A rental firm lets cleaning machines by the week to councils, campuses and shopping centres. It wants a driverless pavement sweeper: a battery machine without a cab that cleans footpaths while people use them. Hirers are hard on equipment. Units clip posts and kerbs, come back dirty, and go out again the next morning, so worn or dented parts must be changed in the yard with hand tools.

It works outdoors in sun and rain at 0 to 40 °C. It picks up dust, leaves, cans and small bottles without raising a cloud. It must stop when its body touches someone ahead or behind. It climbs a ramp onto a trailer, and one person empties it without lifting gear. It must accept the depot's 58 V, 40 A chargers.

| Need | Target or limit |
|---|---|
| Yearly volume | 200 |
| Build cost | aim €15,000; tools up to €30,000 in all |
| Length, width, height | up to 2.1 × 1.5 × 1.2 m |
| Empty mass | up to 400 kg |
| Width cleaned in a pass | at least 1.2 m |
| Travel speed | at least 4 km/h |
| Work on one charge and one fill of water | 6 h |
| Supply | 48 V; motors that run continuously, 2,200 W together |
| Load | 40 kg and at least 30 L of litter; 25 kg of water |
| Lift by one person when emptying | up to 25 kg |
| Largest litter | 70 mm thick |
| Gradient, laden | 12 % continuously; 12° trailer ramp |
| Gap left by anything a motor lifts toward the body | at least 25 mm (ISO 13854, finger) |
| Change of a worn cleaning tool | up to 30 min |

**Design reasoning**

**1. Loads first.** I budget 300 kg empty, but a sum over the pieces gives about 364 kg, so I calculate with that. With litter and water it is 429 kg, or 4,200 N. A 12 % grade needs 500 N plus about 105 N of rolling drag. A 12° ramp needs 980 N. For kerbs I double static loads.

**2. Brushes lift the litter, air only takes the dust.** Suction alone would need a hose of about 125 mm for bottles. At 30 m/s and 5 kPa that is 1.8 kW of air power, or 3.7 kW at the motor, which breaks the 2,200 W limit. Instead two 520 mm disc brushes push litter inward, and a roller 280 mm across and 520 mm long throws it into a hopper. A 200 W fan draws 450 m³/h through 3.1 m² of pleats, only 0.04 m/s. Two nozzles wet the dust.

**3. Three wheels.** Four wheels would put the steered pair under the front corners, where the discs reach in to 145 mm from the centreline. One steered wheel in the middle fits between them. The price is less stability, so an anti-tip wheel hangs 65 mm above the ground on each side. On a 12° crest the ground rises about 51 mm between the axles. The tunnel's steel is at 66 mm, and the roller, whose belt cover hangs lower, is lifted first.

**4. Four bins in a drawer.** One 40 kg bin breaks the lifting limit, and so would each of two bins of 19 L when full of wet grit. Four aluminium bins of about 9 L lift out of a hopper that slides 600 mm to the rear. They stand in two rows of two, so that a bottle still falls in crosswise, and upright sheets between them keep each in its place.

**5. Discs that give way.** Each disc's head hangs on an upright pin 205 mm behind its axis. A post swings it in by 22°, which moves the guard dish 77 mm, to 493 mm from the centreline. That is behind the bumper's end at 505 mm, so the bumper takes the push.
- About 7 kg at 0.92 m/s brings 3 J to the stop. If the polyurethane buffer gives 2 mm, the force is 3 kN.
- At 60 mm from the pin that is 180 N m. The 19.05 mm pivot shaft overhangs its hanger there and sees 180,000 / 679 = 265 MPa from that couple alone. The stopped head's mass, 330 mm ahead of the shaft, raises it to about 265 × 330 / 205 = 427 MPa, over the 410 or so at which bright C45 yields. So this tightest spot needs a thicker shaft or a softer buffer, and then a test against a post.

**6. What each axis needs and gets.**
- *Travel:* a 1,000 W transaxle gives 2 × 58 N m on wheels of 160 mm radius, or 725 N, and 1,475 N at peak. On the 12° ramp its spring brake must hold 875 × 0.16 / 40 = 3.5 N m at the motor; the brake's rating is still to be had from the maker.
- *Steering:* with half the weight on a 100 × 40 mm tyre patch, turning on the spot needs about 0.8 × 2,100 N × 0.028 m = 47 N m. A 200 W servo, through 30:1 and an 80:20 gear pair, gives 60 N m, and 140 at peak. Two taper roller bearings carry the fork.
- *Roller:* 50 N of bristle drag at 140 mm takes 7 N m. The 800 W motor and a 22:64 toothed belt give 14 N m at 515 rpm. Two bearings stand beside the pulley because it overhangs.
- *Discs:* 90 W worm motors give 6 N m, or 23 N at the bristles' tips.
- *Lifts:* a 1,500 N push rod raises the roller, and a 200 N one each disc, whose weight puts about 90 N on it. Slotted lugs let brushes float over bumps. The rods lock themselves.
- *Front flap:* slit rubber passes leaves. A fourth rod, 200 N on a 60 mm crank, raises it for cans.
- *Camera:* pan and tilt motors come inside the bought unit.

**7. Frame and skin.** The rails are 50.8 × 38.1 × 3 mm box tube in S235. With the whole load at the middle of the 980 mm wheelbase, one rail sees 2,100 × 980 / 4 / 6,920 = 74 MPa, or 149 when doubled, against 235. A moulded shell would need several large moulds. At €10,000 or more each they exceed the tool budget, and a dent would cost a whole moulding. I fold the skin from 1.9 mm aluminium 5052 in separate panels that unscrew. Both skirts are one flat part.

**8. Power and wiring.** A 51.2 V, 150 Ah battery feeds two contactors in series. Stop buttons, switch edges and the brake's release switch act through a safety relay. Power units sit on the left rack, signal units and the 12 V board on the right. Leads pass the deck in grommets, with slack at the arms; a coiled lead follows the hopper. One hose feeds the tank from the back, and another drains it under the left skirt.

**Making, at 200 a year**
- Frame, arms, tunnel: laser-cut and folded steel with sawn tube, MIG welded and powder coated. Threads and seats are masked. M5 screws from the panels into the frame get 7 mm holes, to take up welding error.
- Panels, bins, hood: laser-cut, folded aluminium. Bends that end in metal get round reliefs. The panels' cut edges are rounded by a brush machine before folding, so that the coat covers them.
- Dark panes: laser-cut acrylic, with room to grow round the screws.
- Spindle, front axle, hubs, housings: turned. Plain pins: sawn from bright bar. Steering gears: hobbed.
- Guard dishes: spun. Flaps: cut on a steel-rule die. Tank: rotationally moulded, the one large mould.
- Bought: transaxle, motors, push rods, wheels, brushes, bearings, battery, slides, filter, fan, sensors, controllers. The 12 V board is our own.

**Assembly**
1. Weld and coat the frame; hang in the brushes' three push rods.
2. Fit steering head, fork, gears, servo and front wheel, then the transaxle.
3. Fit roller frame, front flap and disc arms.
4. Load filter, hood, tank, battery and racks.
5. Fit fascia, bumper and rear panels, slide in the hopper, then add nose, flanks and disc brushes. Seal the fixed seams.
6. Slide the roller in from the right, fit its end arm and cover, then skirts and roof.

For service the roller leaves the same way: seven skirt screws, the skirt sensor's lead, three cover screws and two arm screws. A disc brush has three screws.

**Check against the brief**
- Volume: met by the processes chosen; no line is tied to large batches.
- Cost and tools: not costed. Folded panels, shared skirts and stock tube serve the aim. The safety scanners may break it, so they must be priced first.
- Size: met. 1,854 mm over the switch edges, 1,330 over the brushes, 1,033 to the antenna.
- Mass: about 364 kg by estimate, over my own budget but under 400; to be weighed.
- Width cleaned: to be tested. The brushes span 1,330 mm. Because the discs tilt 5°, their bristles must bend 8 mm to touch at 1.2 m.
- Speed: met, 75 rpm on 320 mm tyres is 4.5 km/h.
- Six hours: met by estimate, and to be tested. Roller 470 W (7 N m at 515 rpm, with losses), fan 200, travel 202 with the roller's drag, electronics 130 and discs 100 make 1,102 W, and 7,680 Wh / 1,102 W = 7.0 h when new. Aged to 80 % the battery would last 5.6 h, so it is due for change at 86 %. A 100 Ah battery would save about 19 kg, but last only 4.6 h. Water: 2 × 0.2 L/min, one second in seven, uses 21 L of the 23 or more above the level switch.
- Supply: met, 1,000 + 800 + 200 + 2 × 90 = 2,180 W. The socket is rated 58 V, 40 A.
- Load: met for litter, about 37 L and 40 kg in the four bins. Met for water: the 400 mm tall tank holds about 26.8 L brimful, and 25.7 L when the hose fills it, because the overflow leaves about 1.1 L of air. At 370 mm it would lack 4.3 × 1.6 × 0.3 = 2.1 L of that, and miss 25 kg even when brimful. A moulding 1 % small would take only 24.9 L from the hose, so the mould must allow for that.
- Lift: met, even with wet grit. At 2 kg/L a bin of 9.3 L holds 18.6 kg of it up to the lip and weighs 1.5 kg itself, about 20 kg together. In each of two bins, 19 L of it would weigh over 30 kg.
- Litter of 70 mm: to be tested. The raised flap leaves about 94 mm, less the droop of its rubber, but only 25 mm lies between bristles and front wall, so litter of that size must bend the bristles about 45 mm.
- Gradients: met by the drive, 605 N plus 50 of bristle drag needed of 725, and 980 of 1,475 on the ramp. Grip on a wet ramp is to be tested: with half the weight on the driven wheels it takes a friction of 980 / 2,100 = 0.47. The rear edge clears the ramp's foot up to about 17°.
- Finger gap: met at the dishes, about 36 mm between a lifted dish and the fascia. Met under the machine too. With standard push rods the roller's arm would rise to within a few millimetres of its rod's case, and the discs' lugs and the flap's crank to about 6 mm from theirs. So all four rods are 25 mm longer between case and eye, with mounts as much higher, which leaves about 30 mm when they are right in.
- Stop on contact: missed. Switch edges span the body front and rear, but they give only a few centimetres, so the sensors must first slow the machine. The discs reach 160 mm further out on each side, where only sensors guard them. Safety-rated scanners must do the slowing, and a switch on each disc's head must stop the machine as soon as the head swings in. The safety relay has no inputs left for them, so it must be a larger one, and all this raises the cost. The scanners' type, places and fields, the switches' mounts and leads, and the relay's size are still to be worked out; then the stop is to be tested.
- Brush change: to be tested.
- Repair in the yard: met for skin, bumper and brushes, which unscrew. The rear corner bars are welded on; they must be bolted, so that a bent one can be changed.
- Dust: to be tested, above all at the discs, where only water holds it down.
- Sun and heat: not shown. The fan doesn't air the sealed upper body, so its temperature at 40 °C is to be worked out against the units' limits, then measured.
- Rain: to be tested. Sealant closes the fixed seams, and the panels' cut edges are rounded because a coat draws thin on a sharp one.

The model below doesn't have the safety scanners, the switches on the discs' heads, the larger relay, the bolted corner bars and the thicker pivot shaft or softer buffers yet. All of them must be in it before release.

design.py (build123d, millimetres) builds the pieces and their assembly, and ends with product, the parts list, where each made piece names the folder of its shop programs. Its other words: bodies: what moves as one, the first standing still; joins: how the copies of a body hold; joints: a tree, each at 0 in the pose drawn; stops: copies that meet at the end of a range; loops: pins that close a linkage; couples: gears, screws, belts and cables; rolls: how it runs on the floor; springs: their two ends; cables: drawn only; order: each copy with the way it comes from, and how far; show: about six seconds of the product at work; along: threaded on before the wire is fixed; carries: the load of its use; yearly: how many are made in a year; spec: the ratings, loads, sizes and flows of such a product; drives: what moves each axis. Part 1 of 7:

FILE: design.py
"""Driverless pavement sweeper. x runs to the machine's left, y from the fascia to the rear, z up from the ground."""

from math import acos, asin, atan2, cos, degrees, hypot, pi, radians, sin, sqrt, tan

from build123d import *


# ---------------------------------------------------------------- stock and standard sizes
THIN, SKIN, DECK_T, SHEET, PLATE, HEAVY, THICK = 1.52, 1.9, 2.28, 3.04, 6.35, 9.53, 12.7  # sheet gauges
PANE, DISPLAY_PANE, FLAP, LIGHT_FLAP, FOAM = 3, 2, 4, 2, 6  # acrylic, rubber, soft foam
BEND_R = {THIN: 1.6, SKIN: 2.5, DECK_T: 2.5, SHEET: 3.5, PLATE: 10, HEAVY: 12}  # inside
SEAM = 1.3  # each panel stops this short of a crease that it shares
WELD_ROOM = 0.25  # each side of a sheet that is set between two edges and welded
CLEAR = {3: 3.4, 4: 4.5, 5: 5.5, 6: 6.6, 8: 9, 10: 11, 12: 13.5}  # ISO 273 medium
WIDE_HOLE = 7  # for an M5 screw that goes into the welded frame
PITCH = {3: 0.5, 4: 0.7, 5: 0.8, 6: 1, 8: 1.25, 10: 1.5, 12: 1.75, 20: 2.5}
CAP_HEAD = {3: (5.5, 2.5), 4: (7, 3), 5: (8.5, 4), 6: (10, 5), 8: (13, 6), 10: (16, 8), 12: (18, 10)}  # ISO 4762: head, key
BUTTON_HEAD = {4: (7.6, 2.2, 2.5), 5: (9.5, 2.75, 3), 6: (10.5, 3.3, 4)}  # ISO 7380: head, height, key
HEX_HEAD = {8: (13, 5.3), 10: (16, 6.4), 12: (18, 7.5)}  # ISO 4017: flats, height
LOCK_NUT = {5: (8, 4.7, 6.2), 8: (13, 6.8, 9.2), 20: (30, 18, 24)}  # ISO 7040: flats, hexagon, height
CLINCH = {4: (5.4, 7.9, 2), 5: (6.4, 8.7, 2), 6: (8.7, 11, 4)}  # self-clinching nuts: hole, body, height
RIVET_HOLE, RIVET_HEAD, RIVET_L, RIVET_THREAD = 7, 1, 12, 5.5  # blind rivet nut M5: hole, head's height, body, thread
WASHER = {6: (6.4, 18, 1.6), 8: (8.4, 24, 2), 20: (21, 37, 3)}  # ISO 7093; M20 ISO 7089
KEY = {14: (5, 5, 3, 2.3), 18: (6, 6, 3.5, 2.8), 20: (6, 6, 3.5, 2.8), 30: (8, 7, 4, 3.3)}  # DIN 6885 by shaft: width, height, depth in shaft, in hub
BALL_BORE, BALL_OD, BALL_W, BALL_RING = 20, 47, 14, 28.6  # bearing 6204
# Taper roller bearings 30206 and 32008: bore, outside, width in all, of the inner ring, of the outer ring;
# rollers' diameter and number, the raceway's and the rollers' angle, the cones' apex, and from there to a roller's middle
TAPER_BORE, TAPER_OD, TAPER_T = 30, 62, 17.25
LOWER_BORE, LOWER_OD, LOWER_T = 40, 68, 19
TAPER = (TAPER_BORE, TAPER_OD, TAPER_T, 16, 14, 7.5, 16, 13.856, 11.927, -100.123, 111.295)
LOWER_TAPER = (LOWER_BORE, LOWER_OD, LOWER_T, 19, 14.5, 6.6, 22, 13.856, 12.358, -114.304, 126.157)
TAPER_CORNER = 1
# push rod of stroke 75
PUSH_STROKE = 75
PUSH_RET = 205  # pin to pin, drawn in; with the stroke added when out
PUSH_NECK = 25  # extra rod between case and eye: drawn in, it leaves room for a finger
PUSH_PIN = 6.4  # pin holes
PUSH_LUG = 20  # rear eye's width and thickness
PUSH_SLOT = 0  # slot across both eyes for a flat tab, 0 in solid eyes that go inside a fork
PUSH_ROD = 20  # rod diameter, also the front eye's thickness
PUSH_TUBE = 33  # tube diameter
PUSH_MOTOR = 38  # motor diameter
PUSH_OFF = 38  # tube's axis to motor's axis
PUSH_CAN = 58  # motor length above the gearbox
PUSH_GEAR = 30  # gearbox height
LIP_BORE, LIP_W = 40, 7  # shaft seal 40 x 62 x 7
LOWER_LIP_BORE, LOWER_LIP_W = 50, 8  # shaft seal 50 x 68 x 8
HINGE_L, HINGE_W, HINGE_T, KNUCKLE, KNUCKLE_L, HINGE_PIN, HINGE_HOLES, HINGE_PITCH, HINGE_HOLE = 480, 40, 1.2, 5.6, 20, 3.2, 11.4, 60, 4.8  # piano hinge, its holes ISO 273 coarse
SLIDE_L, SLIDE_H, SLIDE_W, SLIDE_HOLES = 600, 53, 19, (30, 120, 230, 570)  # telescopic slide, its holes from the end that comes out
BUFFER_D, BUFFER_H, BUFFER_TAP = 20, 20, 7.5  # rubber buffer M6
SLEEVE_D, SLEEVE_BORE, SLEEVE_L, SLEEVE_RIM, SLEEVE_RIM_T = 10, 5.3, PANE + 0.2, 16, 1  # the screws clamp these, and leave the acrylic free
PANE_HOLE = SLEEVE_D + 2  # room for the acrylic to grow
K6, M7, N7 = 0.01, -0.012, -0.025  # bearing seats: a shaft over the bore; a housing under the outside, for balls and for rollers
PANEL_THREAD, PANEL_HOLE = 22, 22.3  # IEC 60947-5-1 panel fittings
GROMMET_HOLE, GROMMET_BORE, LEAD_HOLE, LEAD_BORE = 40, 32, 14, 9
HOSE_D, NIPPLE_D, NIPPLE_H, DUCT_D = 10, 10, 20, 100

# ---------------------------------------------------------------- body
HALF, LENGTH, BELT_Z = 500, 1600, 450  # BELT_Z: the level seam
FRONT_HALF, CORNER_Y = 413, 110
CREASE_Z, CHIN_Y, CHIN_Z = 275, 26, 218
BROW_Y, BROW_Z = 22, 712
EAVE_X, EAVE_Y, EAVE_Z = 447, 118, 905
ROOF_HALF, ROOF_Y, ROOF_END, ROOF_Z = 333, 257, 1420, 970
TAIL_Y = 1505
TAIL_HALF, TAIL_Z, BACK_Y = 425, 200, 1570  # rear face
LIP = 35  # return flanges
SKIRT_Z, NOTCH_Y, TIP_Y, ARCH_R = 128, 413, 460, 172
STAY_Y, STAY_W, STAY_Z, STAY_LEAN, STAY_FLANGE, LINTEL_Z = (512, 928), 64, 193, 8, 52, (288, 335)  # the frame behind a skirt; the roller passes between its stays
VENT_X, VENT_PITCH, VENT_Z, VENT_L, VENT_W, VENT_LEAN = 156, 99, 248, 50, 10, 17
WINDOW_W, WINDOW_H, WINDOW_Z = 562, 108, 814
BAND_TOP, BAND_FOOT = 667, 493  # the black band at its waist
PANE_Z, PANE_STEP_Y, PANE_DIP, PANE_REAR_Z, PANE_SAG_Z = 542, 657, (1038, 460), 585, 862
WELL_HALF, WELL_Y = 68, 130  # the roof camera's well
POD_Y, POD_W, POD_CORNER, POD_DRAFT, POD_BASE_H = 194, 116, 40, 4, 41  # the roof camera's base
POD_NECK_R, POD_NECK_Z, POD_TOP_R, POD_H, POD_SEAM = 43, 60, 32, 114, 0.6  # its head, which pans
BALL_R, BALL_Z, BALL_HALF, SLOT_Z, LAMP_RISE = 35, 81, 25, 73, 42  # its ball, which tilts in the head's slot
POD_SPIGOT, POD_TRUNNION = 76, 8
CONTROL_RIBS = [(0, -8, 76, 6, 30), (20, -8, 76, 6, 30), (40, -3, 86, 5, 30), (58, 9, 98, 0, 28), (70, 15, 80, 3, 25), (76, 18, 52, 8, 21), (78, 19, 24, 13, 16)]  # hand control: x, middle y, depth, foot, top
STICK_X, STICK_Y, STICK_Z, STICK_H, GIMBAL_D = 40, -10, 26, 14, 28
LIDAR_X, LIDAR_Y, LIDAR_Z, LIDAR_R, LIDAR_H = 495, 18, 590, 50, 78
LAMP_D, SONAR_D, SONAR_THREAD, NOZZLE_THREAD = 74, 20, 12, 12
NOZZLE_TIP = 45  # the tip is angled down, and sprays behind the bumper onto the ground just ahead of the brush
STRIP_L, STRIP_W = 990, 28
BUMPER_Y, BUMPER_R, BUMPER_ARC, BUMPER_Z, BUMPER_H, BUMPER_DEEP = -148, 1000, 58, 184, 42, 43
CARRIER_FOOT, CARRIER_W, CARRIER_T = 21, 27, 8  # the aluminium rail that a switch edge is clipped over
STRAP_X, STRAP_W, STRAP_Z, STRAP_TIP = 211, 40, 205, -45
BOTTLE_D, BOTTLE_H, BOTTLE_OFF = 56, 225, 37

# ---------------------------------------------------------------- frame
DECK_Z = BELT_Z - SKIN
FRAME_Z = DECK_Z - DECK_T
TUBE_W, TUBE_H, TUBE_WALL, TUBE_R = 38.1, 50.8, 3, 4.5  # chassis tube
POST_W, POST_WALL, POST_R = 25.4, 2.3, 3.5
UNDER_Z = FRAME_Z - TUBE_H
RAIL_X = 350
RAIL_IN, RAIL_OUT = RAIL_X - TUBE_W / 2, RAIL_X + TUBE_W / 2
FRONT_MEMBER_Y, MEMBER_Y = 68.5, (349, 680, 928, 1544)
RAIL_Y, RAIL_END = FRONT_MEMBER_Y - TUBE_W / 2, MEMBER_Y[-1] + TUBE_W / 2
DECK_GAP, APRON_Z = 5, 385
RAIL_TIP = LENGTH - DECK_GAP  # the rails run on past the last cross member, to the striker posts
STRIKER_X, STRIKER_Y, JAMB_SCREW_Z = RAIL_OUT + POST_W / 2, LENGTH - SKIN - RIVET_HEAD - POST_W / 2, (225, 375)
GASKET_W, GASKET_T, GASKET_GAP = 10, 5, 3.5  # the roof's screws squeeze it to the gap
BOW_Z = ROOF_Z - SKIN - GASKET_GAP - POST_W / 2
POST_X = ROOF_HALF - POST_W / 2
BOW_Y, EAR_Y, EAR_L = (ROOF_Y + POST_W / 2, ROOF_END - POST_W / 2), (470, 1215), 30  # tank, battery and filter hood lift out between the bows
POST_Y, FOOT_W = (EAR_Y[0], BOW_Y[1]), 50
ROOF_RAIL_Y, ROOF_RAIL_END = ROOF_Y, ROOF_END - 1
STIFFENER_W, STIFFENER_X, STIFFENER_Y = 25, 272, (BOW_Y[0] + 20, BOW_Y[1] - 20)  # angles under the roof, which carry the screws' pull along the gasket
RIB_X = 325
RACK_X, RACK_Z, RACK_H, CANOPY = ROOF_HALF + RIVET_HEAD + SHEET, 700, 360, 60

# ---------------------------------------------------------------- wheels and steering
STEER_Y, FRONT_R, TYRE_W = 200, 150, 100
AXLE_Y, REAR_R, TRACK = 1180, 160, 904
FORK_IN, FORK_W, CROWN_Z = 89, 90, 312
WHEEL_PCD, WHEEL_PILOT, RIM_T = 100, 60, 5
HUB_HALF = 40  # front wheel, over its bearings
HEAD_Z, HEAD_L, HEAD_D, HEAD_FOOT, HEAD_FLANGE, HEAD_PCD, HEAD_SEAT, HEAD_BORE = 360, 108, 76, 82, 114, 98, 30, 54  # steering head
HEAD_PLATE_X = (-155, 220)
MODULE, GEAR_TEETH, PINION_TEETH, BACKLASH = 2, 80, 20, 0.2
GEAR_Z, GEAR_W, PEG_R, PEG_D, STEER_RANGE, STEER_STOP = 472, 20, 65, 16, 70, 75
PEG_L = 55
PINION_X, PINION_BORE = MODULE * (GEAR_TEETH + PINION_TEETH) / 2, 14
SPINDLE_TOP, BRIDGE_Z, BRIDGE_W, BRIDGE_X, BRIDGE_FOOT = 521, 529, 90, (-97, 165), 48
MAGNET_D, MAGNET_H, MAGNET_HOLE = 6, 3, 6.1
HOLDER_D, HOLDER_H, HOLDER_STEM, MAGNET_GAP = 14, 12, 8, 2  # the holder keeps the magnet away from the steel
DOWEL_D, DOWEL_L, DOWEL_SLOT_W, DOWEL_SLOT_L = 8, 16, 8.2, 10  # one dowel locates in a reamed hole, and the other clocks in a slot that points at it
SERVO_W, SERVO_PCD, SERVO_PILOT = 60, 70, 50  # 60 mm servo flange
CONE_LOW, CONE_HIGH = HEAD_Z + HEAD_SEAT - LOWER_T, HEAD_Z + HEAD_L - HEAD_SEAT + TAPER_T
AXLE_TUBE, AXLE_BOLT = 56, (62, 45)
GUIDE_Y, GUIDE_Z, GUIDE_R, GUIDE_W = 570, 115, 50, 32  # anti-tip wheels: they clear a crest of 15 degrees, and the roller's way out
LEG_W, LEG_DEEP = 25.4, 38.1  # across and along the machine
LEG_X, LEG_Y, LEG_Z, LEG_LAP = HALF - 12 - LEG_W / 2, 605, GUIDE_Z + GUIDE_R + 5, 50  # a leg ends over its wheel, and its foot laps it

# ---------------------------------------------------------------- brushes
DISC_X, DISC_Y, DISC_R, DISC_TILT = 405, 230, 260, 5
GUARD_R, GUARD_Z, GUARD_DROP, GUARD_EDGE, TUFTS = 165, 122, 14, 80, 96
ARM_HALF, ARM_Z, ARM_NOSE, ARM_HEEL, ARM_H = 53, 134, -48, 225, 56  # the head, which carries the disc's motor
ARM_FLOOR, ARM_SPAN, ARM_EYE, ARM_WEB_Y, ARM_LEAD = 207, (40, 325), 23, (150, 285), (30, 308)  # the arm above it
SWING_Y, SWING, SWING_BOSS_L, SWING_STOP_R = 205, 22, 74, 60  # a blow swings the head in, until the dish is behind the bumper
STOP_BUFFER_D, STOP_BUFFER_L, STOP_PLAY, STOP_PLATE_Z, STOP_PLATE_R = 38, 30, 0.5, 183, 30  # the buffer on the stop pin, its play each side, and the plate that it goes through
SPRING_Y, SPRING_Z, SPRING_D, SPRING_WIRE, SPRING_COILS, SPRING_FREE, SPRING_L = 231, 168, 20, 2.8, 24, 100, 118  # it pulls the head out with 90 N
HOOK_HOLE, HOOK_TAB = 4.5, 12
DISC_SHAFT, DISC_HUB, DISC_PILOT, DISC_PCD, HUB_T, HUB_L = 18, 76, 36, 58, 8, 32
WORM_W, WORM_H, WORM_BOLTS = 76, 62, 56
PIVOT_Y, PIVOT_Z, PIVOT_D, PIVOT_HALF = 560, 290, 19.05, 466.5  # one shaft carries all three arms
HANGER_X, BOSS_D, BUSH_D, BUSH_L, BUSH_RIM, BUSH_PLAY = 337, 38.1, 25, 20, 1.5, 0.25
DISC_BOSS_L, ROLLER_BOSS_L = 119, 42.5
ROLLER_Y, ROLLER_R, ROLLER_HALF, CORE_D, SOCKET_D, SOCKET_L = 765, 140, 260, 90, 60, 35
ROLLER_FLOAT = 1.5  # at each end, between the roller's core and its hub: room for the core to grow
ROLLER_ARM_X, CUP_D, CUP_SPIGOT, CUP_PCD, CUP_LIP, CUP_REACH = 286, 88, 56, 73, 4, 12
ROLLER_SWING, STUB_ARM_L = (-6, 15), 95  # the roller and its cover come out past the stub arm's end
IDLER_LOBE = (66, -56)  # along and across the arms: it brings the idler's screws out from behind the leg
BELT_PITCH, BELT_TEETH, BELT_W, SMALL_TEETH, LARGE_TEETH, BELT_SLOPE = 8, 115, 20, 22, 64, 10  # HTD 920-8M-20
BELT_X, PULLEY_W, PILLAR_L, COVER_ROOM, COVER_END = 322, 28, 50, 8, 58
COVER_BEVEL = (30, 18)  # run and drop of the belt cover's nose, which the left disc's head swings past
SHIELD_D, SHIELD_T, SHIELD_BORE = 190, 6, 57  # discs that turn with the roller and cover its shaft ways
MOTOR_D, MOTOR_L, MOTOR_PCD, MOTOR_PILOT, MOTOR_SHAFT = 110, 180, 90, 50, 18
TUNNEL_HALF, TUNNEL_Y, TUNNEL_END, TUNNEL_Z, SILL_Z, JAMB_Z = 269, 598, 947, 66, 272, 225
TUNNEL_ARC = ((TUNNEL_Y, 230), (630, 320), (720, UNDER_Z))  # turns the litter to the rear
MOUTH_Z = 108  # a can or bottle passes under the tunnel's front wall when the flap is lifted
FLAP_Z, FLAP_TOP, CLAMP_W, CLAMP_Z = 8, 12, 20, TUNNEL_Z + 12
HINGE_Y, HINGE_Z = TUNNEL_Y - KNUCKLE / 2, MOUTH_Z + 4
BAR_TOP, BAR_W, FINGERS, SLIT = 5, 24, 27, 3  # the front flap's bar, below the hinge's pin; its light fingers
CRANK_X, CRANK_R, CRANK_DIP, FLAP_ROD_LEAN, FLAP_SWING = -150, 60, 40, 12.5, 82  # the flap lifter
ROD_PIN = 6
# A rod draws in by LIFT, goes on out by WEAR, and lets a bump raise its arm by FLOAT.
LIFT, WEAR, FLOAT = 50, 20, 30  # its stroke ends inside the float, so it can't force a brush down
DISC_LIFT = 30  # a disc's rod is then right in, and its dish stays over 35 clear of the body: a finger needs 25 (ISO 13854)
DISC_FLOAT = FLOAT + LIFT - DISC_LIFT
CLEVIS, EYE_LUG_H, ROD_WINDOW, ROD_WINDOW_W = 21, 50, (-66, 30), 52  # room between the lugs, and the deck's opening along y and across
DISC_LUG_H = EYE_LUG_H + DISC_FLOAT - FLOAT
EYE_LUG_HALF = 12  # from a slot's middle to its lug's edge
DISC_ROD_Y = 62  # behind the disc's axis

# ---------------------------------------------------------------- hopper, filter, tank, electrics
HOPPER_HALF, HOPPER_Y, HOPPER_TOP, HOPPER_FLOOR = RAIL_IN - SLIDE_W, TUNNEL_END, UNDER_Z - 4, 240
SUMP_Y, SUMP_Z = (1262, 1285), (90, 134)  # its floor rises to the rear, to clear the foot of a ramp
HOPPER_LIP, HOPPER_LID_Y, SEAL_W, SLIDE_Z, RUNNER_W = 16, 1548, 6, 351, 30
BIN_Y, BIN_SPLIT, BIN_LIP, BIN_TOP, BIN_W, BIN_GAP = (1003, 1546), 1368, 296, 385, 304, 5  # four bins lift out of the hopper, in two rows of two; each holds about 9 L up to its lip, or 19 kg of wet grit
GRIP_Y, GRIP_D, GRIP_WALL = (1237, 1457), 19.05, 1.6  # over the centre of mass of a full front bin and a full rear bin
HATCH_HALF, HATCH_Z, HATCH_GAP, LOCK_X, LOCK_Z = 360, (128, 395), 3, 336, 300
REAR_EDGE_L, REAR_EDGE_H, REAR_EDGE_DEEP, REAR_EDGE_Z = 716, 40, 60, 165
CORNER_EDGE_X = (HATCH_HALF + 4, HALF + 6)  # a corner's edge carries the hatch's on, out past the tyre
PULL_Z, PULL_W, PULL_H, PULL_DEEP, PULL_WALL = 335, 130, 30, 30, 3
LOCK_D, LOCK_FLATS, LOCK_L, LOCK_SQUARE, CAM_L, CAM_T, CAM_PLAY = 19, 16, 16, 7, 50, 4, 0.5
SWITCH_L, SWITCH_GAP = 80, 2.5
FILTER_Y, FILTER_W, FILTER_L, FILTER_H, FILTER_RIM = 1182, 460, 360, 70, 20
PLEATS, PLEAT_FOOT, PLEAT_H, PLEAT_T = 84, 2, 58, 7  # 3.1 m2 of cloth: 450 m3/h pass it at 0.04 m/s
SCREEN_T, SCREEN_BAR, SCREEN_GRID = 2, 6, (7, 5)  # the steel screen on its clean side
SLATS, SLAT_PITCH, SLAT_Z, SLAT_LEAN, BAFFLE_HALF, BAFFLE_FLANGE = 5, 64, (400, 440), 45, 215, 30  # a louvre under the filter: thrown litter strikes it, and shaken dust slides off it
HOOD_HALF, HOOD_H, HOOD_LIP = 213, 155, 59  # it stands on the filter's rim
SHAKER_Y, SHAKER_HALF, SHAKER_W, SHAKER_FOOT, BUFFER_SQUEEZE = FILTER_Y + 60, 180, 150, 20, 1  # the star knobs press the shaker's frame on the filter's screen
FAN_Y, FAN_R, FAN_H, FAN_EYE, FAN_PCD, FAN_MOUTH, SPIGOT_L = 1130, 125, 110, 130, 170, 1265, 30
LOAD_W, SEAT_PLAY, TRAY_H, WEBBING_W, WEBBING_T = 440, (3, 2), 40, 35, 1.5  # battery and tank; the play, across and along, takes a moulding that is 1 % large
BATTERY_Y, BATTERY_L, BATTERY_H, BATTERY_R = 810, 260, 345, 6
TANK_Y, TANK_L, TANK_H, TANK_R, TANK_WALL, FILLER_X, FILLER_Y, FILLER_D = 575, 170, 400, 20, 4, 140, -25, 50
FLUTE_R, FLUTE_DEEP = 50, 7
LEVEL_X, LEVEL_D, LEVEL_Z, FLOAT_D = 60, 25, 16, 22  # the float switch opens with 2 L left
DRAIN_X, DRAIN_Z, DRAIN_BORE, DRAIN_PLUG, SPIGOT_H = 100, 190, 7, 13, 25  # a hose falls from the tank's floor to a valve that a hand reaches under the left skirt
PAD_L, PAD_W, PAD_T = 380, 15, 3  # sponge strips take up the tank's play in its tray
STRAP_Y = (TANK_Y + 40, BATTERY_Y)
BOX_L, BOX_W, BOX_H, BOX_LIP = 270, 170, 50, 18
BOARD_L, BOARD_W, BOARD_T, BOARD_INSET, BOARD_HOLE, STANDOFF = 210, 100, 1.6, 5, 3.2, 10
HEADER_IN, HEADER_PEG, HEADER_PEG_D = 16, 7.3, 3  # the Mega-Fit supply header: its first pin from the board's edge, and its peg from that pin

UP, DOWN, LEFT, RIGHT, FORE, AFT = (0, 0, 1), (0, 0, -1), (1, 0, 0), (-1, 0, 0), (0, -1, 0), (0, 1, 0)
ON_BASE = (Align.CENTER, Align.CENTER, Align.MIN)
HANGING = (Align.CENTER, Align.CENTER, Align.MAX)
FLIP = Rot(180, 0, 0)


# ---------------------------------------------------------------- planes and places
def facet(a, b, c):
    """The outward plane of the body through three corners; its x runs level."""
    a, b, c = Vector(a), Vector(b), Vector(c)
    normal = (b - a).cross(c - a).normalized()
    if normal.dot(a - Vector(0, LENGTH / 2, BELT_Z)) < 0:
        normal = -normal
    return Plane(a, x_dir=Vector(UP).cross(normal), z_dir=normal)


def meet(*planes, x=None, y=None, z=None):
    """The point that lies on the planes and has the coordinates given: three conditions in all."""
    rows = [(p.z_dir, p.z_dir.dot(p.origin)) for p in planes] + [(Vector(n), v) for n, v in ((LEFT, x), (AFT, y), (UP, z)) if v is not None]
    (a, p), (b, q), (c, r) = rows
    return (b.cross(c) * p + c.cross(a) * q + a.cross(b) * r) / a.dot(b.cross(c))


def at(point, way=UP, across=None):
    """A place whose z points this way."""
    return Location(Plane(point, x_dir=across or (AFT if abs(Vector(way).normalized().X) > 0.9 else LEFT), z_dir=way))


def on(plane, **where):
    return at(meet(plane, **where), plane.z_dir, plane.x_dir)


def other(point):
    return Vector(-point.X, point.Y, point.Z)


def both(*places):
    """The places on the left, then their images on the right."""
    return [*places, *(at(other(Plane(p).origin), other(Plane(p).z_dir), -other(Plane(p).x_dir)) for p in places)]


def raised(places, height):
    return [p * Pos(0, 0, height) for p in places]


def behind(places, depth):
    return [p * Pos(0, 0, -depth) * Rot(180, 0, 0) for p in places]


def within(origins, places):
    return [o * p for o in origins for p in places]


def seen_from(origin, places):
    return [origin.inverse() * p for p in places]


def ring(diameter, count, z=0, way=UP, start=0):
    return [at((diameter / 2 * cos(a), diameter / 2 * sin(a), z), way) for a in (radians(start + 360 * k / count) for k in range(count))]


def grid(xs, ys, z=0, way=UP):
    return [at((x, y, z), way) for x in xs for y in ys]


def pm(size, middle=0):
    return middle - size, middle + size


FRONT_CORNER = Vector(FRONT_HALF, 0, BELT_Z)
SIDE_CORNER, SIDE_END = Vector(HALF, CORNER_Y, BELT_Z), Vector(HALF, TAIL_Y, BELT_Z)
EAVE, EAVE_END = Vector(EAVE_X, EAVE_Y, EAVE_Z), Vector(EAVE_X, TAIL_Y, EAVE_Z)
RIDGE, RIDGE_END = Vector(ROOF_HALF, ROOF_Y, ROOF_Z), Vector(ROOF_HALF, ROOF_END, ROOF_Z)
TAIL_CORNER = Vector(TAIL_HALF, LENGTH, BELT_Z)
FRONT = facet(FRONT_CORNER, other(FRONT_CORNER), (0, 0, CREASE_Z))
SIDE = facet(SIDE_CORNER, SIDE_END, (HALF, 0, 0))
CORNER = facet(FRONT_CORNER, SIDE_CORNER, EAVE)
MID = facet(FRONT_CORNER, other(FRONT_CORNER), (0, BROW_Y, BROW_Z))
BROW = facet(EAVE, other(EAVE), (0, BROW_Y, BROW_Z))
CAP = facet(EAVE, other(EAVE), RIDGE)
FLANK = facet(SIDE_CORNER, SIDE_END, EAVE)
SHOULDER = facet(EAVE, EAVE_END, RIDGE)
REAR_CAP = facet(RIDGE_END, other(RIDGE_END), EAVE_END)
REAR_CORNER = facet(SIDE_END, TAIL_CORNER, EAVE_END)
BACK = facet(TAIL_CORNER, other(TAIL_CORNER), meet(REAR_CAP, x=0, y=BACK_Y))
TAIL_FACE = facet(SIDE_END, TAIL_CORNER, (HALF, TAIL_Y, TAIL_Z))
FRONT_CREASE, SIDE_CREASE = meet(FRONT, CORNER, z=CREASE_Z), meet(SIDE, CORNER, z=CREASE_Z)
CHIN = facet(FRONT_CREASE, other(FRONT_CREASE), (0, CHIN_Y, CHIN_Z))
SIDE_CHIN = Vector(HALF, CORNER_Y + 5, CHIN_Z)
FRONT_CHIN = meet(CHIN, facet(FRONT_CREASE, SIDE_CREASE, SIDE_CHIN), z=CHIN_Z)
BROW_CORNER, BACK_CORNER = meet(MID, BROW, CORNER), meet(BACK, REAR_CAP, REAR_CORNER)

# Fittings of the body
LAMPS = both(on(FRONT, x=372, z=338))
NOZZLES = both(on(CHIN, x=402, z=248))
SIDE_SONARS = both(on(SIDE, y=270, z=303))
CORNER_SONARS = raised(both(on(CORNER, x=455, z=552)), PANE)
FRONT_CAMERA = on(MID, x=0, z=615) * Pos(0, 0, PANE)
DISPLAY = on(BROW, x=0, z=WINDOW_Z)
WELL_LIP = meet(CAP, x=0, y=WELL_Y) - CAP.y_dir * SEAM  # the well's floor is level with it, so rain runs out over the nose
POD = Pos(0, POD_Y, WELL_LIP.Z)
ANTENNA = Pos(0, 437, ROOF_Z)
HAND_CONTROL = Pos(140, 1330, ROOF_Z)
FRONT_STOP, SPEAKER = both(on(SHOULDER, x=398, y=284))
REAR_STOP = on(REAR_CAP, x=-380, y=1480)
STRIPS = both(on(SHOULDER, x=398, y=840))
STRIP_LEAD = STRIPS[0] * Pos(25 - STRIP_L / 2, 0, 0)
WATER_INLET, RESET, RELEASE, CHARGE_SOCKET, ISOLATOR = (on(BACK, x=x, z=780) for x in (-300, -200, -100, 200, 300))
REAR_CAMERA, AERIAL = on(BACK, x=0, z=805), on(REAR_CAP, x=0, y=1500)
REAR_SONARS = [on(BACK, x=x, z=560) for x in (-360, -120, 120, 360)]
FAN = Pos(0, FAN_Y, DECK_Z + HOOD_H)
FAN_OUTLET = at((FAN_R - FAN_H / 2, FAN_MOUTH - FAN_Y, FAN_H / 2 + 3), AFT)
DUCT_START = (FAN * FAN_OUTLET).position
DUCT_KNEE = Vector(DUCT_START.X, (FAN_MOUTH + LENGTH) / 2, DUCT_START.Z)
EXHAUST = at(DUCT_KNEE - BACK.z_dir * BACK.to_local_coords(DUCT_KNEE).Z, BACK.z_dir, BACK.x_dir)
BOTTLES = both(on(TAIL_FACE, x=482, z=320))
LIDAR_MOUNT = at((LIDAR_X, LIDAR_Y, LIDAR_Z), UP, CORNER.x_dir)  # its -y points out of the corner
LIDAR_MOUNTS = both(LIDAR_MOUNT)

# Screws of the body: the place is the face under the head
BAND_SEATS = both(on(MID, x=376, z=696), on(MID, x=386, z=494))
WAIST_SEAT = [on(MID, x=0, z=BAND_TOP - 9)]
PANE_SEATS = both(on(FLANK, y=1215, z=855), on(FLANK, y=808, z=711), on(FLANK, y=933, z=495))
BAND_SCREWS, WAIST_SCREW, PANE_SCREWS = (raised(seats, SLEEVE_L + SLEEVE_RIM_T) for seats in (BAND_SEATS, WAIST_SEAT, PANE_SEATS))
NOSE_SCREWS = both(on(BROW, x=398, z=811), on(BROW, x=353, z=811), on(CAP, x=391, y=151), on(CAP, x=338, y=213))
SKIRT_SCREWS = both(on(SIDE, y=303, z=404), on(SIDE, y=1122, z=348), on(SIDE, y=1440, z=404))  # into the deck's apron
SKIRT_FRAME_SCREWS = both(on(SIDE, y=536, z=314), on(SIDE, y=832, z=314), on(SIDE, y=504, z=215), on(SIDE, y=914, z=215))
STAY_SCREWS = both(*grid([HALF - 46], STAY_Y, DECK_Z))
ROOF_SCREWS = both(*grid([292], EAR_Y, ROOF_Z))
FASCIA_SCREWS = grid((-270, 0, 270), [20], BELT_Z)
SILL_SCREWS = both(*grid([HALF - 22], (200, 450, 990, 1420), FRAME_Z, DOWN))
TAIL_SCREWS = grid((-280, 0, 280), [LENGTH - 22], FRAME_Z, DOWN)
JAMB_SCREWS = both(*(at((STRIKER_X, LENGTH, z), AFT) for z in JAMB_SCREW_Z))
EAVE_SCREWS = both(*(at((ROOF_HALF - POST_WALL, y, BOW_Z), RIGHT) for y in (380, 840, 1310)))  # inside the tube
BACK_SCREWS = [at((x, ROOF_END - POST_WALL, BOW_Z), FORE) for x in pm(200)]
LIDAR_SCREWS = ring(76, 3, -SHEET, DOWN, 270)
POD_SCREWS = ring(80, 3, -SKIN, DOWN, 90)
DISPLAY_SEAT = SKIN + 2 * SHEET  # behind the brow's face
DISPLAY_SCREWS = grid(pm(250), pm(68), -DISPLAY_SEAT - 4, DOWN)
BOTTLE_SCREWS = grid([0], pm(60), -SKIN, DOWN)
STRAP_BOLTS = [at((x, RAIL_Y - 2 * HEAVY, z), FORE) for x in pm(STRAP_X) for z in pm(12, FRAME_Z - TUBE_H / 2)]
BUMPER = Pos(0, BUMPER_Y, BUMPER_Z)
BUMPER_SCREWS = grid((*pm(10, STRAP_X), *pm(10, -STRAP_X)), [STRAP_TIP + 16], STRAP_Z)


def lidar_web(across, up, out=0):
    """A point on the corner pane behind the left lidar, measured from that lidar's base."""
    square = Plane(Vector(LIDAR_X, LIDAR_Y, 0) + CORNER.x_dir * across, z_dir=CORNER.x_dir)
    return meet(CORNER.offset(PANE + out), square, z=LIDAR_Z + up)


MOUNT_SCREWS = both(*(at(lidar_web(u, v, SHEET), CORNER.z_dir, CORNER.x_dir) for u in pm(24) for v in pm(18, LIDAR_H / 2)))
MOUNT_LEAD = at(lidar_web(0, LIDAR_H / 2, SHEET), CORNER.z_dir, CORNER.x_dir)
LIDAR_LEADS = both(MOUNT_LEAD)

# Running gear
STEER = Pos(0, STEER_Y, 0)
FRONT_WHEEL = at((0, STEER_Y, FRONT_R), LEFT)
HEAD_SCREWS = ring(HEAD_PCD, 4, FRAME_Z - HEAVY - THIN - 10, DOWN, 45)
BRIDGE_FEET = (BRIDGE_X[0] - 34, BRIDGE_X[1] + 34)
BRIDGE_SCREWS = grid(BRIDGE_FEET, pm(28), FRAME_Z + PLATE)
DOWELS = grid(BRIDGE_FEET, [0], FRAME_Z + PLATE)  # they set the gears' centres, and the encoder over its magnet
SERVO = Pos(PINION_X, STEER_Y, BRIDGE_Z)
SERVO_SCREWS = ring(SERVO_PCD, 4, -PLATE, DOWN, 45)
ENCODER_SCREWS = grid([0], pm(26), 4)
AXLE = Pos(0, AXLE_Y, REAR_R)
BRAKE_SWITCH = AXLE * Pos(276, -105, 8)
REAR_WHEELS = both(at((TRACK / 2, AXLE_Y, REAR_R), LEFT))
WHEEL_BOLTS = ring(WHEEL_PCD, 4, RIM_T, UP, 45)
AXLE_PAD_X, AXLE_PAD_T = RAIL_OUT + PLATE, 10
AXLE_SCREWS = both(*(at((AXLE_PAD_X + AXLE_PAD_T, y, z), LEFT) for y in pm(AXLE_BOLT[0], AXLE_Y) for z in pm(AXLE_BOLT[1], REAR_R)))
GUIDES = both(at((LEG_X - LEG_W / 2, GUIDE_Y, GUIDE_Z), LEFT))

# Brushes: a disc's origin lies on its axis, in the plane of the bristle tips
DISCS = [Pos(x, DISC_Y, DISC_R * sin(radians(DISC_TILT))) * Rot(DISC_TILT, 0, 0) for x in (DISC_X, -DISC_X)]
ARM_PIVOT = (DISCS[0].inverse() * Pos(DISC_X, PIVOT_Y, PIVOT_Z)).position
DISC_BOSSES = [at((x, PIVOT_Y, PIVOT_Z), LEFT) for x in (DISC_X, -DISC_X)]
WORM_Z = ARM_Z + DECK_T
WORM_SCREWS = grid(pm(WORM_BOLTS / 2), pm(WORM_BOLTS / 2), ARM_Z, DOWN)
LIFT_Z = WORM_Z + WORM_H
LIFT_SCREWS = grid(pm(WORM_BOLTS / 2), pm(WORM_BOLTS / 2), LIFT_Z + SHEET)
BRUSH_BOLTS = ring(DISC_PCD, 3, GUARD_Z - THIN - 16 - WASHER[6][2], DOWN, 90)
DISC_EYE_Z = ARM_FLOOR + DECK_T + DISC_LUG_H
DISC_EYES = [(d * Pos(0, DISC_ROD_Y, DISC_EYE_Z)).position for d in DISCS]
ROLLER_EYE = Vector(ROLLER_ARM_X + PLATE + CLEVIS / 2, ROLLER_Y, DISC_EYES[0].Z + DISC_LIFT - LIFT)
ROD_EYES, ROD_LIFTS = [*DISC_EYES, ROLLER_EYE], (DISC_LIFT, DISC_LIFT, LIFT)
RODS = [at(eye + Vector(0, 0, PUSH_RET + lift), DOWN, AFT) for eye, lift in zip(ROD_EYES, ROD_LIFTS)]  # rear eyes; as drawn, new bristles just touch the ground
ROD_RISE = RODS[0].position.Z - DECK_Z
ARM_TOP = ARM_PIVOT.Z + ARM_EYE
SWING_BOSS = Pos(0, SWING_Y, ARM_FLOOR - 0.2 - BUSH_RIM - SWING_BOSS_L)
SWING_PIN_L = ARM_TOP - SWING_BOSS.position.Z + BUSH_RIM + 0.2
SWING_STOP = Pos(0, SWING_Y + SWING_STOP_R, ARM_FLOOR - STOP_BUFFER_L)  # the foot of the stop pin
SWING_STOP_L = ARM_TOP + 3 - SWING_STOP.position.Z
SPRING_ENDS = [[(disc * Pos(side * x, y, SPRING_Z)).position for x, y in ((ARM_HALF - DECK_T / 2, SPRING_Y), (ARM_HALF + SHEET / 2, SPRING_Y + SPRING_L))] for disc, side in zip(DISCS, (1, -1))]
HINGE = at((0, HINGE_Y, HINGE_Z), FORE)  # its y points up
BAR_FACE = KNUCKLE / 2 - HINGE_T - LIGHT_FLAP - SHEET  # the flap bar's front, along y from the hinge's pin: just ahead of it
CRANK_EYE = HINGE.position + Vector(CRANK_X, -CRANK_R, 0).rotate(Axis.X, CRANK_DIP)
FLAP_ROD_WAY = Vector(UP).rotate(Axis.X, FLAP_ROD_LEAN)
FLAP_ROD = at(CRANK_EYE + FLAP_ROD_WAY * (PUSH_RET + PUSH_STROKE), -FLAP_ROD_WAY, FLAP_ROD_WAY.cross(Vector(LEFT)))  # right out, with the flap down
SMALL_R, LARGE_R = (teeth * BELT_PITCH / (2 * pi) for teeth in (SMALL_TEETH, LARGE_TEETH))
BELT_SPAN = BELT_TEETH * BELT_PITCH / 2 - pi * (SMALL_R + LARGE_R) / 2
BELT_CENTRES = (BELT_SPAN + sqrt(BELT_SPAN**2 - 2 * (LARGE_R - SMALL_R) ** 2)) / 2
BELT_WAY = Vector(0, cos(radians(BELT_SLOPE)), -sin(radians(BELT_SLOPE)))  # from motor to roller
ROLLER = at((0, ROLLER_Y, ROLLER_R), LEFT, BELT_WAY)
MOTOR_AXIS = Vector(0, ROLLER_Y, ROLLER_R) - BELT_WAY * BELT_CENTRES
MOTOR = at(MOTOR_AXIS + Vector(ROLLER_ARM_X, 0, 0), LEFT, BELT_WAY)
MOTOR_SCREWS = ring(MOTOR_PCD, 4, PLATE)  # between and beside the belt's runs, where a key reaches them
BELT = at(MOTOR_AXIS + Vector(BELT_X, 0, 0), LEFT, BELT_WAY)
BELT_COVER = BELT * Pos(0, 0, ROLLER_ARM_X + PLATE + PILLAR_L + 2 * THIN - BELT_X)
BELT_COVER_SCREWS = grid((85, 165), [0])
PILLARS = raised(within([BELT_COVER], BELT_COVER_SCREWS), -THIN - PILLAR_L)
CUPS = [at((ROLLER_ARM_X, ROLLER_Y, ROLLER_R), LEFT), at((-ROLLER_ARM_X - PLATE, ROLLER_Y, ROLLER_R), RIGHT)]
CUP_SCREWS = ring(CUP_PCD, 3, PLATE + 6, UP, 90)
ARM_WAY = Vector(0, ROLLER_Y - PIVOT_Y, ROLLER_R - PIVOT_Z).normalized()
IDLER_FACE = at((-ROLLER_ARM_X - 2 * PLATE, PIVOT_Y, PIVOT_Z), RIGHT, ARM_WAY)
IDLER_SCREWS = within([IDLER_FACE], grid([STUB_ARM_L - 13], (-18, -43)))  # a driver reaches these and the cover's between the skirt frame's stays
IDLER_DOWELS = within([IDLER_FACE], grid((46, STUB_ARM_L - 13), [9]))  # they bring the roller back level
DRIVE_PULLEY_X = BELT_X - PULLEY_W / 2
CHEEK_X = TUNNEL_HALF + SHEET
COVER_SCREWS = [at((-CHEEK_X - SHEET, y, z), RIGHT) for y, z in ((693, 277), (876, 260), (922, 110))]
END_FLAP_SCREWS = [at((x, TUNNEL_END + FLAP + SHEET, CLAMP_Z), AFT) for x in (-220, 0, 220)]
HINGE_X = [HINGE_PITCH * k for k in (-3.5, -1.5, 1.5, 3.5)]
HINGE_SCREWS = [at((x, TUNNEL_Y - HINGE_T, HINGE_Z + HINGE_HOLES), FORE) for x in HINGE_X]
BAR_SCREWS = [at((x, TUNNEL_Y, HINGE_Z - HINGE_HOLES), AFT) for x in HINGE_X]
FLAP_MID = (TUNNEL_Y + TUNNEL_END) / 2
SIDE_FLAP_SCREWS = [at((x, FLAP_MID + y, CLAMP_Z), way) for x, way in ((CHEEK_X + FLAP + SHEET, LEFT), (-CHEEK_X - FLAP - 2 * SHEET, RIGHT)) for y in (-150, 85, 135)]

# On the deck
KNOBS = grid(pm(FILTER_W / 2 + 25), pm(130, FILTER_Y), DECK_Z + FILTER_H + SKIN)  # four star knobs free hood and filter
HOOD_TOP = DECK_Z + HOOD_H
SCREEN_Z = PLEAT_FOOT + PLEAT_H + PLEAT_T + SCREEN_T
SHAKER_TOP = HOOD_TOP - SKIN - BUFFER_H + BUFFER_SQUEEZE
BUFFERS = grid(pm(SHAKER_HALF - 20), pm(50, SHAKER_Y), SHAKER_TOP)
SHAKER = at((0, SHAKER_Y, SHAKER_TOP - SKIN), DOWN, AFT)  # it shakes across the pleats
SHAKER_SCREWS = grid(pm(25), pm(36), 6)
BAFFLE_SCREWS = grid(pm(BAFFLE_HALF + BAFFLE_FLANGE - 8), pm(90, FILTER_Y), FRAME_Z - THIN, DOWN)
FAN_SCREWS = ring(FAN_PCD, 4, -SKIN, DOWN, 45)
HOOD_LEAD = Pos(-98, SHAKER_Y, HOOD_TOP)
SHAKER_LEAD = HOOD_LEAD * Pos(0, 0, SHAKER_TOP - HOOD_TOP)
HANDLES = [at((x, FILTER_Y, HOOD_TOP), UP, AFT) for x in pm(HOOD_HALF - 18)]
HANDLE_SCREWS = within(HANDLES, grid(pm(80), [0], -SKIN, DOWN))
PULL = at((0, LENGTH, PULL_Z), AFT)  # its y points down
PULL_SCREWS = grid(pm(PULL_W / 2 + 14), [0])
HOLD_SCREWS = grid(pm(LOAD_W / 2 + 26), STRAP_Y, DECK_Z + SHEET)
HOPPER_SWITCH = Pos(-HOPPER_HALF - HOPPER_LIP / 2, HOPPER_Y + 13, DECK_Z)
SLIDES = [at((side * RAIL_IN, RAIL_END, SLIDE_Z), (-side, 0, 0), AFT) for side in (1, -1)]
SLIDE_SEATS = [grid([-x for x in SLIDE_HOLES], [0], z, way) for z, way in ((0, DOWN), (SLIDE_W, UP))]  # on the outer rail, on the inner
RUNNER_SCREWS, SLIDE_SCREWS = (within(SLIDES, raised(seats, wall)) for seats, wall in zip(SLIDE_SEATS, (SHEET, SKIN)))
REAR_EDGE = at((0, LENGTH, REAR_EDGE_Z), AFT)
REAR_EDGE_LEAD = REAR_EDGE * Pos(20 - REAR_EDGE_L / 2, 0, 0)
REAR_EDGE_SCREWS = grid((-270, -90, 90, 270), [0], -SKIN, DOWN)
CORNER_EDGES = [Pos(0, 0, REAR_EDGE_Z) * Rot(0, turn, 0) for turn in (0, 180)]
CORNER_BEND = Vector(CORNER_EDGE_X[1] - REAR_EDGE_DEEP, STRIKER_Y + POST_W / 2 + PLATE)
CORNER_PATH = [(CORNER_EDGE_X[0], CORNER_BEND.Y, 0), CORNER_BEND, (CORNER_BEND.X, TAIL_Y, 0)]  # the bar's outer face
CORNER_LEAD = at((CORNER_BEND.X, TAIL_Y + 15, 0), LEFT)
CORNER_EDGE_SCREWS = [at((STRIKER_X + POST_W / 2 + 10, CORNER_BEND.Y - PLATE, 0), FORE), at((CORNER_BEND.X - PLATE, TAIL_Y + 45, 0), RIGHT)]
DRAIN_VALVE = at((LEG_X - 2, LEG_Y + LEG_DEEP / 2 + 24, DRAIN_Z), DOWN, RIGHT)  # its y points aft
DRAIN_LEVER = DRAIN_VALVE * at((0, 0, 16), AFT)
PUMP = Pos(-130, 414, DECK_Z)
PUMP_SCREWS = grid(pm(30), pm(36), 4)
LOCKS = [at((LOCK_X, LENGTH, LOCK_Z), AFT, LEFT), at((-LOCK_X, LENGTH, LOCK_Z), AFT, RIGHT)]
DECK_LEADS = {"left disc": (420, 450), "right disc": (-420, 450), "roller": (150, 420), "axle": (405, 985), "left front": (270, 140), "right front": (-270, 140), "overflow": (0, 456),
              "flap": (-255, 440), "right rear": (-405, 1450), "left rear": (405, 1450), "drain": (DRAIN_X, TANK_Y)}
RACK_Y = sum(POST_Y) / 2
RACKS = both(at((RACK_X, RACK_Y, RACK_Z), LEFT))
RACK_SCREWS = grid(pm((POST_Y[1] - POST_Y[0]) / 2), pm(RACK_H / 2 - 30))

# Bought units on the racks: rack (0 power, 1 signals), y, z, length, width, height
UNITS = {
    "Steering drive": (0, 570, 820, 120, 90, 35),
    "Brush driver": (0, 730, 820, 130, 90, 35),
    "Converter 24 V": (0, 900, 820, 130, 80, 40),
    "Converter 12 V": (0, 1070, 820, 130, 80, 40),
    "Fan driver": (0, 1240, 820, 110, 80, 30),
    "Roller controller": (0, 610, 610, 170, 100, 50),
    "Fuse box": (0, 820, 610, 180, 90, 45),
    "Traction controller": (0, 1040, 610, 190, 110, 55),
    "Contactor": (0, 1230, 610, 70, 60, 65),
    "Second contactor": (0, 1335, 610, 70, 60, 65),
    "Computer": (1, 620, 800, 210, 140, 60),
    "Router": (1, 860, 820, 170, 100, 35),
    "Satellite receiver": (1, 1070, 820, 130, 90, 35),
    "Safety relay": (1, 1270, 820, 160, 80, 45),
}
UNIT_PLACES = {name: both(at((RACK_X, y, z), LEFT))[rack] for name, (rack, y, z, *_) in UNITS.items()}
UNIT_SCREWS = {name: [at((s * (length / 2 + 8), s * (width / 2 - 10), 3)) for s in (-1, 1)] for name, (*_, length, width, _) in UNITS.items()}
RACK_WINDOWS = [(645, 620, 270, 140), (1260, 645, 230, 190)]  # they lighten the signal rack: y, z, length, height
FUSE_LID = (140, 50, 14)  # it looks inward through the rack, so a fuse is changed from the roof
BOX = at((-RACK_X, 960, 610), RIGHT, FORE)
BOX_SCREWS = grid(pm(BOX_L / 2 - 16), pm(BOX_W / 2 - 20), SKIN)
LID_SCREWS = grid(pm(BOX_L / 2 + BOX_LIP - 7), pm(BOX_W / 2 - 25), BOX_H + SKIN)
BOARD_Y = 15
BOARD_HOLES = [(x, y) for x in pm(BOARD_L / 2 - BOARD_INSET) for y in pm(BOARD_W / 2 - BOARD_INSET)] + [(0, BOARD_W / 2 - BOARD_INSET)]
BOARD_POSTS = [Pos(x, y + BOARD_Y) for x, y in BOARD_HOLES]
GLANDS = {-69: ("level", "CAN", "lamps", "strips"), -23: ("left disc", "right disc"), 23: ("roller", "flap"), 69: ("pump", "shaker", "supply")}
BOX_LEADS = [at((x, -BOX_W / 2, BOX_H / 2), FORE) for x in GLANDS]
BOARD_PLUGS = {"level": -90, "CAN": -77, "lamps": -64, "strips": -51, "left disc": -33, "right disc": -10, "roller": 13, "flap": 36, "pump": 55, "shaker": 69, "supply": 84}  # along the lower edge


# ---------------------------------------------------------------- features
def holes(places, d, depth=14):
    """Holes from each place inward, in the piece being built."""
    with Locations(*raised(places, 1)):
        Cylinder(d / 2, depth + 1, align=HANGING, mode=Mode.SUBTRACT)


def outline(plane, *corners):
    """A sketch through corners (u, v), or (u, v, radius) where they are rounded."""
    with BuildSketch(plane) as sketch:
        Polygon(*(c[:2] for c in corners), align=None)
        for c in corners:
            if len(c) == 3:
                fillet(sketch.vertices().sort_by_distance((*c[:2], 0))[0], c[2])
    return sketch.sketch


def window(plane, width, height, radius, centre=(0, 0), depth=14):
    """A rounded opening from the plane inward, in the piece being built."""
    with BuildSketch(plane.offset(1)) as sketch:
        with Locations(centre):
            RectangleRounded(width, height, radius)
    extrude(sketch.sketch, amount=-depth - 1, mode=Mode.SUBTRACT)


def turned(*profile):
    """Adds the profile of (radius, z) corners, turned about z, to the piece being built."""
    revolve(outline(Plane.XZ, *profile), Axis.Z)


def fold(t, inward, *facets, seam=0):
    """Adds a folded sheet to the piece being built. Each facet is the outline of its outer face, the first with its metal toward inward;
    each further one is bent from an earlier one along its first edge. Free edges stand back by seam; bends that end in metal get a round relief."""
    r, faces, bends = BEND_R[t], [], []
    same = lambda p, q: (p - q).length < 1e-4
    edges = lambda pts: list(zip(pts, pts[1:] + pts[:1]))
    normal = lambda pts: sum(((p - pts[0]).cross(q - pts[0]) for p, q in edges(pts)), Vector()).normalized()
    between = lambda v, p, q: abs((v - p).length + (q - v).length - (q - p).length) < 1e-6
    for pts in ([Vector(p) for p in f] for f in facets):
        if not faces:
            faces.append(pts if normal(pts).dot(Vector(inward)) < 0 else pts[::-1])
            continue
        parent, p, q = next((f, p, q) for f in faces for p, q in edges(f) if between(pts[0], p, q) and between(pts[1], p, q))
        a, b = sorted(pts[:2], key=lambda v: (v - p).length)
        k = next(k for k, v in enumerate(parent) if v is p) + 1
        parent[k:k] = [v for v in (a, b) if not same(v, p) and not same(v, q)]
        child = pts[::-1] if a is pts[0] else pts
        angle, convex = normal(parent).get_angle(normal(child)), normal(parent).dot(pts[2] - a) < 0
        faces.append(child)
        bends.append((a, b, normal(parent), angle, convex, (r + t * convex) * tan(radians(angle / 2))))

    def setback(face, p, q):
        for a, b, *_, back in bends:
            if same(a, p) and same(b, q) or same(a, q) and same(b, p):
                return back
        mates = [f for f in faces if f is not face and any(same(u, q) and same(v, p) for u, v in edges(f))]  # two flanges meet in a corner
        return max([seam] + [t * tan(radians(normal(face).get_angle(normal(f)) / 2)) + 0.2 for f in mates])

    trimmed, reach = [], []
    for face in faces:
        n, corners = normal(face), []
        for (p, v), (_, q) in zip(edges(face)[-1:] + edges(face), edges(face)):
            e, f, back_e, back_f = (v - p).normalized(), (q - v).normalized(), setback(face, p, v), setback(face, v, q)
            turn = e.cross(f).dot(n)
            spots = [v + (f * back_e - e * back_f) / turn] if abs(turn) > 1e-6 else [v + n.cross(e) * back for back in dict.fromkeys((back_e, back_f))]
            corners += spots
            reach += [(v, (s - v).length, abs(turn - 1) < 1e-6) for s in spots]
        trimmed.append(corners)

    def relief(v):
        here = [(far, square) for w, far, square in reach if same(v, w)]
        plain = len(here) == 2 and all(square for _, square in here) and abs(here[0][0] - here[1][0]) < 1e-6
        return max(far for far, _ in here) + (0 if plain else 0.6 * t), plain

    for face, corners in zip(faces, trimmed):
        plane = Plane(face[0], x_dir=face[1] - face[0], z_dir=normal(face))
        flat = lambda v: tuple(plane.to_local_coords(v))[:2]
        with BuildSketch(plane) as sketch:
            Polygon(*map(flat, corners), align=None)
            for v in face:
                if any(same(v, a) or same(v, b) for a, b, *_ in bends) and not relief(v)[1]:
                    with Locations(flat(v)):
                        Circle(relief(v)[0], mode=Mode.SUBTRACT)
        extrude(sketch.sketch, amount=t, dir=-plane.z_dir)
    for a, b, n, angle, convex, back in bends:
        e = (b - a).normalized()
        p, q = (v + n.cross(e) * back + e * way * sqrt(max(round(relief(v)[0] ** 2 - back**2, 9), 0)) for v, way in ((a, 1), (b, -1)))
        revolve(Face(Wire.make_polygon([p, q, q - n * t, p - n * t])), Axis(p - n * (r + t), e) if convex else Axis(p + n * r, -e), angle)


def flange(a, b, way, depth):
    """The facet that stands out from the edge a to b."""
    a, b, out = Vector(a), Vector(b), Vector(way) * depth
    return [a, b, b + out, a + out]


def across(*points):
    """A facet that is symmetric about the machine's middle, from its corners on the left."""
    points = [Vector(p) for p in points]
    return [other(points[0]), *points, *map(other, points[:0:-1])]


def strip(way, width, *path):
    """The facets of a strip of this width that follows a path."""
    half = Vector(way) * width / 2
    return [[Vector(p) - half, Vector(p) + half, Vector(q) + half, Vector(q) - half] for p, q in zip(path, path[1:])]


def mirrored(part):
    with BuildPart() as image:
        add(mirror(part, Plane.YZ, mode=Mode.PRIVATE))
    return image.part


def tube(width, height, wall, radius, length):
    """Adds a length of box tube along z, about the origin."""
    with BuildSketch() as section:
        RectangleRounded(width, height, radius)
        RectangleRounded(width - 2 * wall, height - 2 * wall, radius - wall, mode=Mode.SUBTRACT)
    extrude(section.sketch, amount=length / 2, both=True)


def hub_keyway(bore):
    width, _, _, depth = KEY[bore]
    Box(bore / 2 + depth, width, 400, align=(Align.MIN, Align.CENTER, Align.CENTER), mode=Mode.SUBTRACT)


def key_place(shaft, z):
    """Where a key lies in a shaft along z: on the floor of its keyway, toward +x."""
    return at((shaft / 2 - KEY[shaft][2], 0, z), LEFT, UP)


def shaft_keyway(shaft, z, length):
    with BuildSketch(Plane(key_place(shaft, z))) as sketch:
        SlotOverall(length, KEY[shaft][0])
    extrude(sketch.sketch, amount=shaft, mode=Mode.SUBTRACT)


# ---------------------------------------------------------------- body panels, drawn on the machine's origin
def make_fascia():
    with BuildPart() as fascia:
        corner, chin_corner = [FRONT_CORNER, FRONT_CREASE, SIDE_CREASE, SIDE_CORNER], [FRONT_CREASE, SIDE_CREASE, SIDE_CHIN, FRONT_CHIN]
        fold(SKIN, AFT, across(FRONT_CORNER, FRONT_CREASE), corner, map(other, corner), across(FRONT_CREASE, FRONT_CHIN), chin_corner, map(other, chin_corner),
             flange((-300, 0, BELT_Z), (300, 0, BELT_Z), AFT, LIP), seam=SEAM)
        with BuildSketch(*(Plane(on(CHIN, x=side * (VENT_X + k * VENT_PITCH), z=VENT_Z) * Rot(0, 0, side * VENT_LEAN)) for side in (-1, 1) for k in range(3))):
            SlotOverall(VENT_L - 6, VENT_W, rotation=90)
        extrude(amount=-SKIN, mode=Mode.SUBTRACT)
        holes(LAMPS, PANEL_HOLE)
        holes(NOZZLES, NOZZLE_THREAD + 0.3, 4)
        holes(FASCIA_SCREWS, CLEAR[6])
    return fascia.part
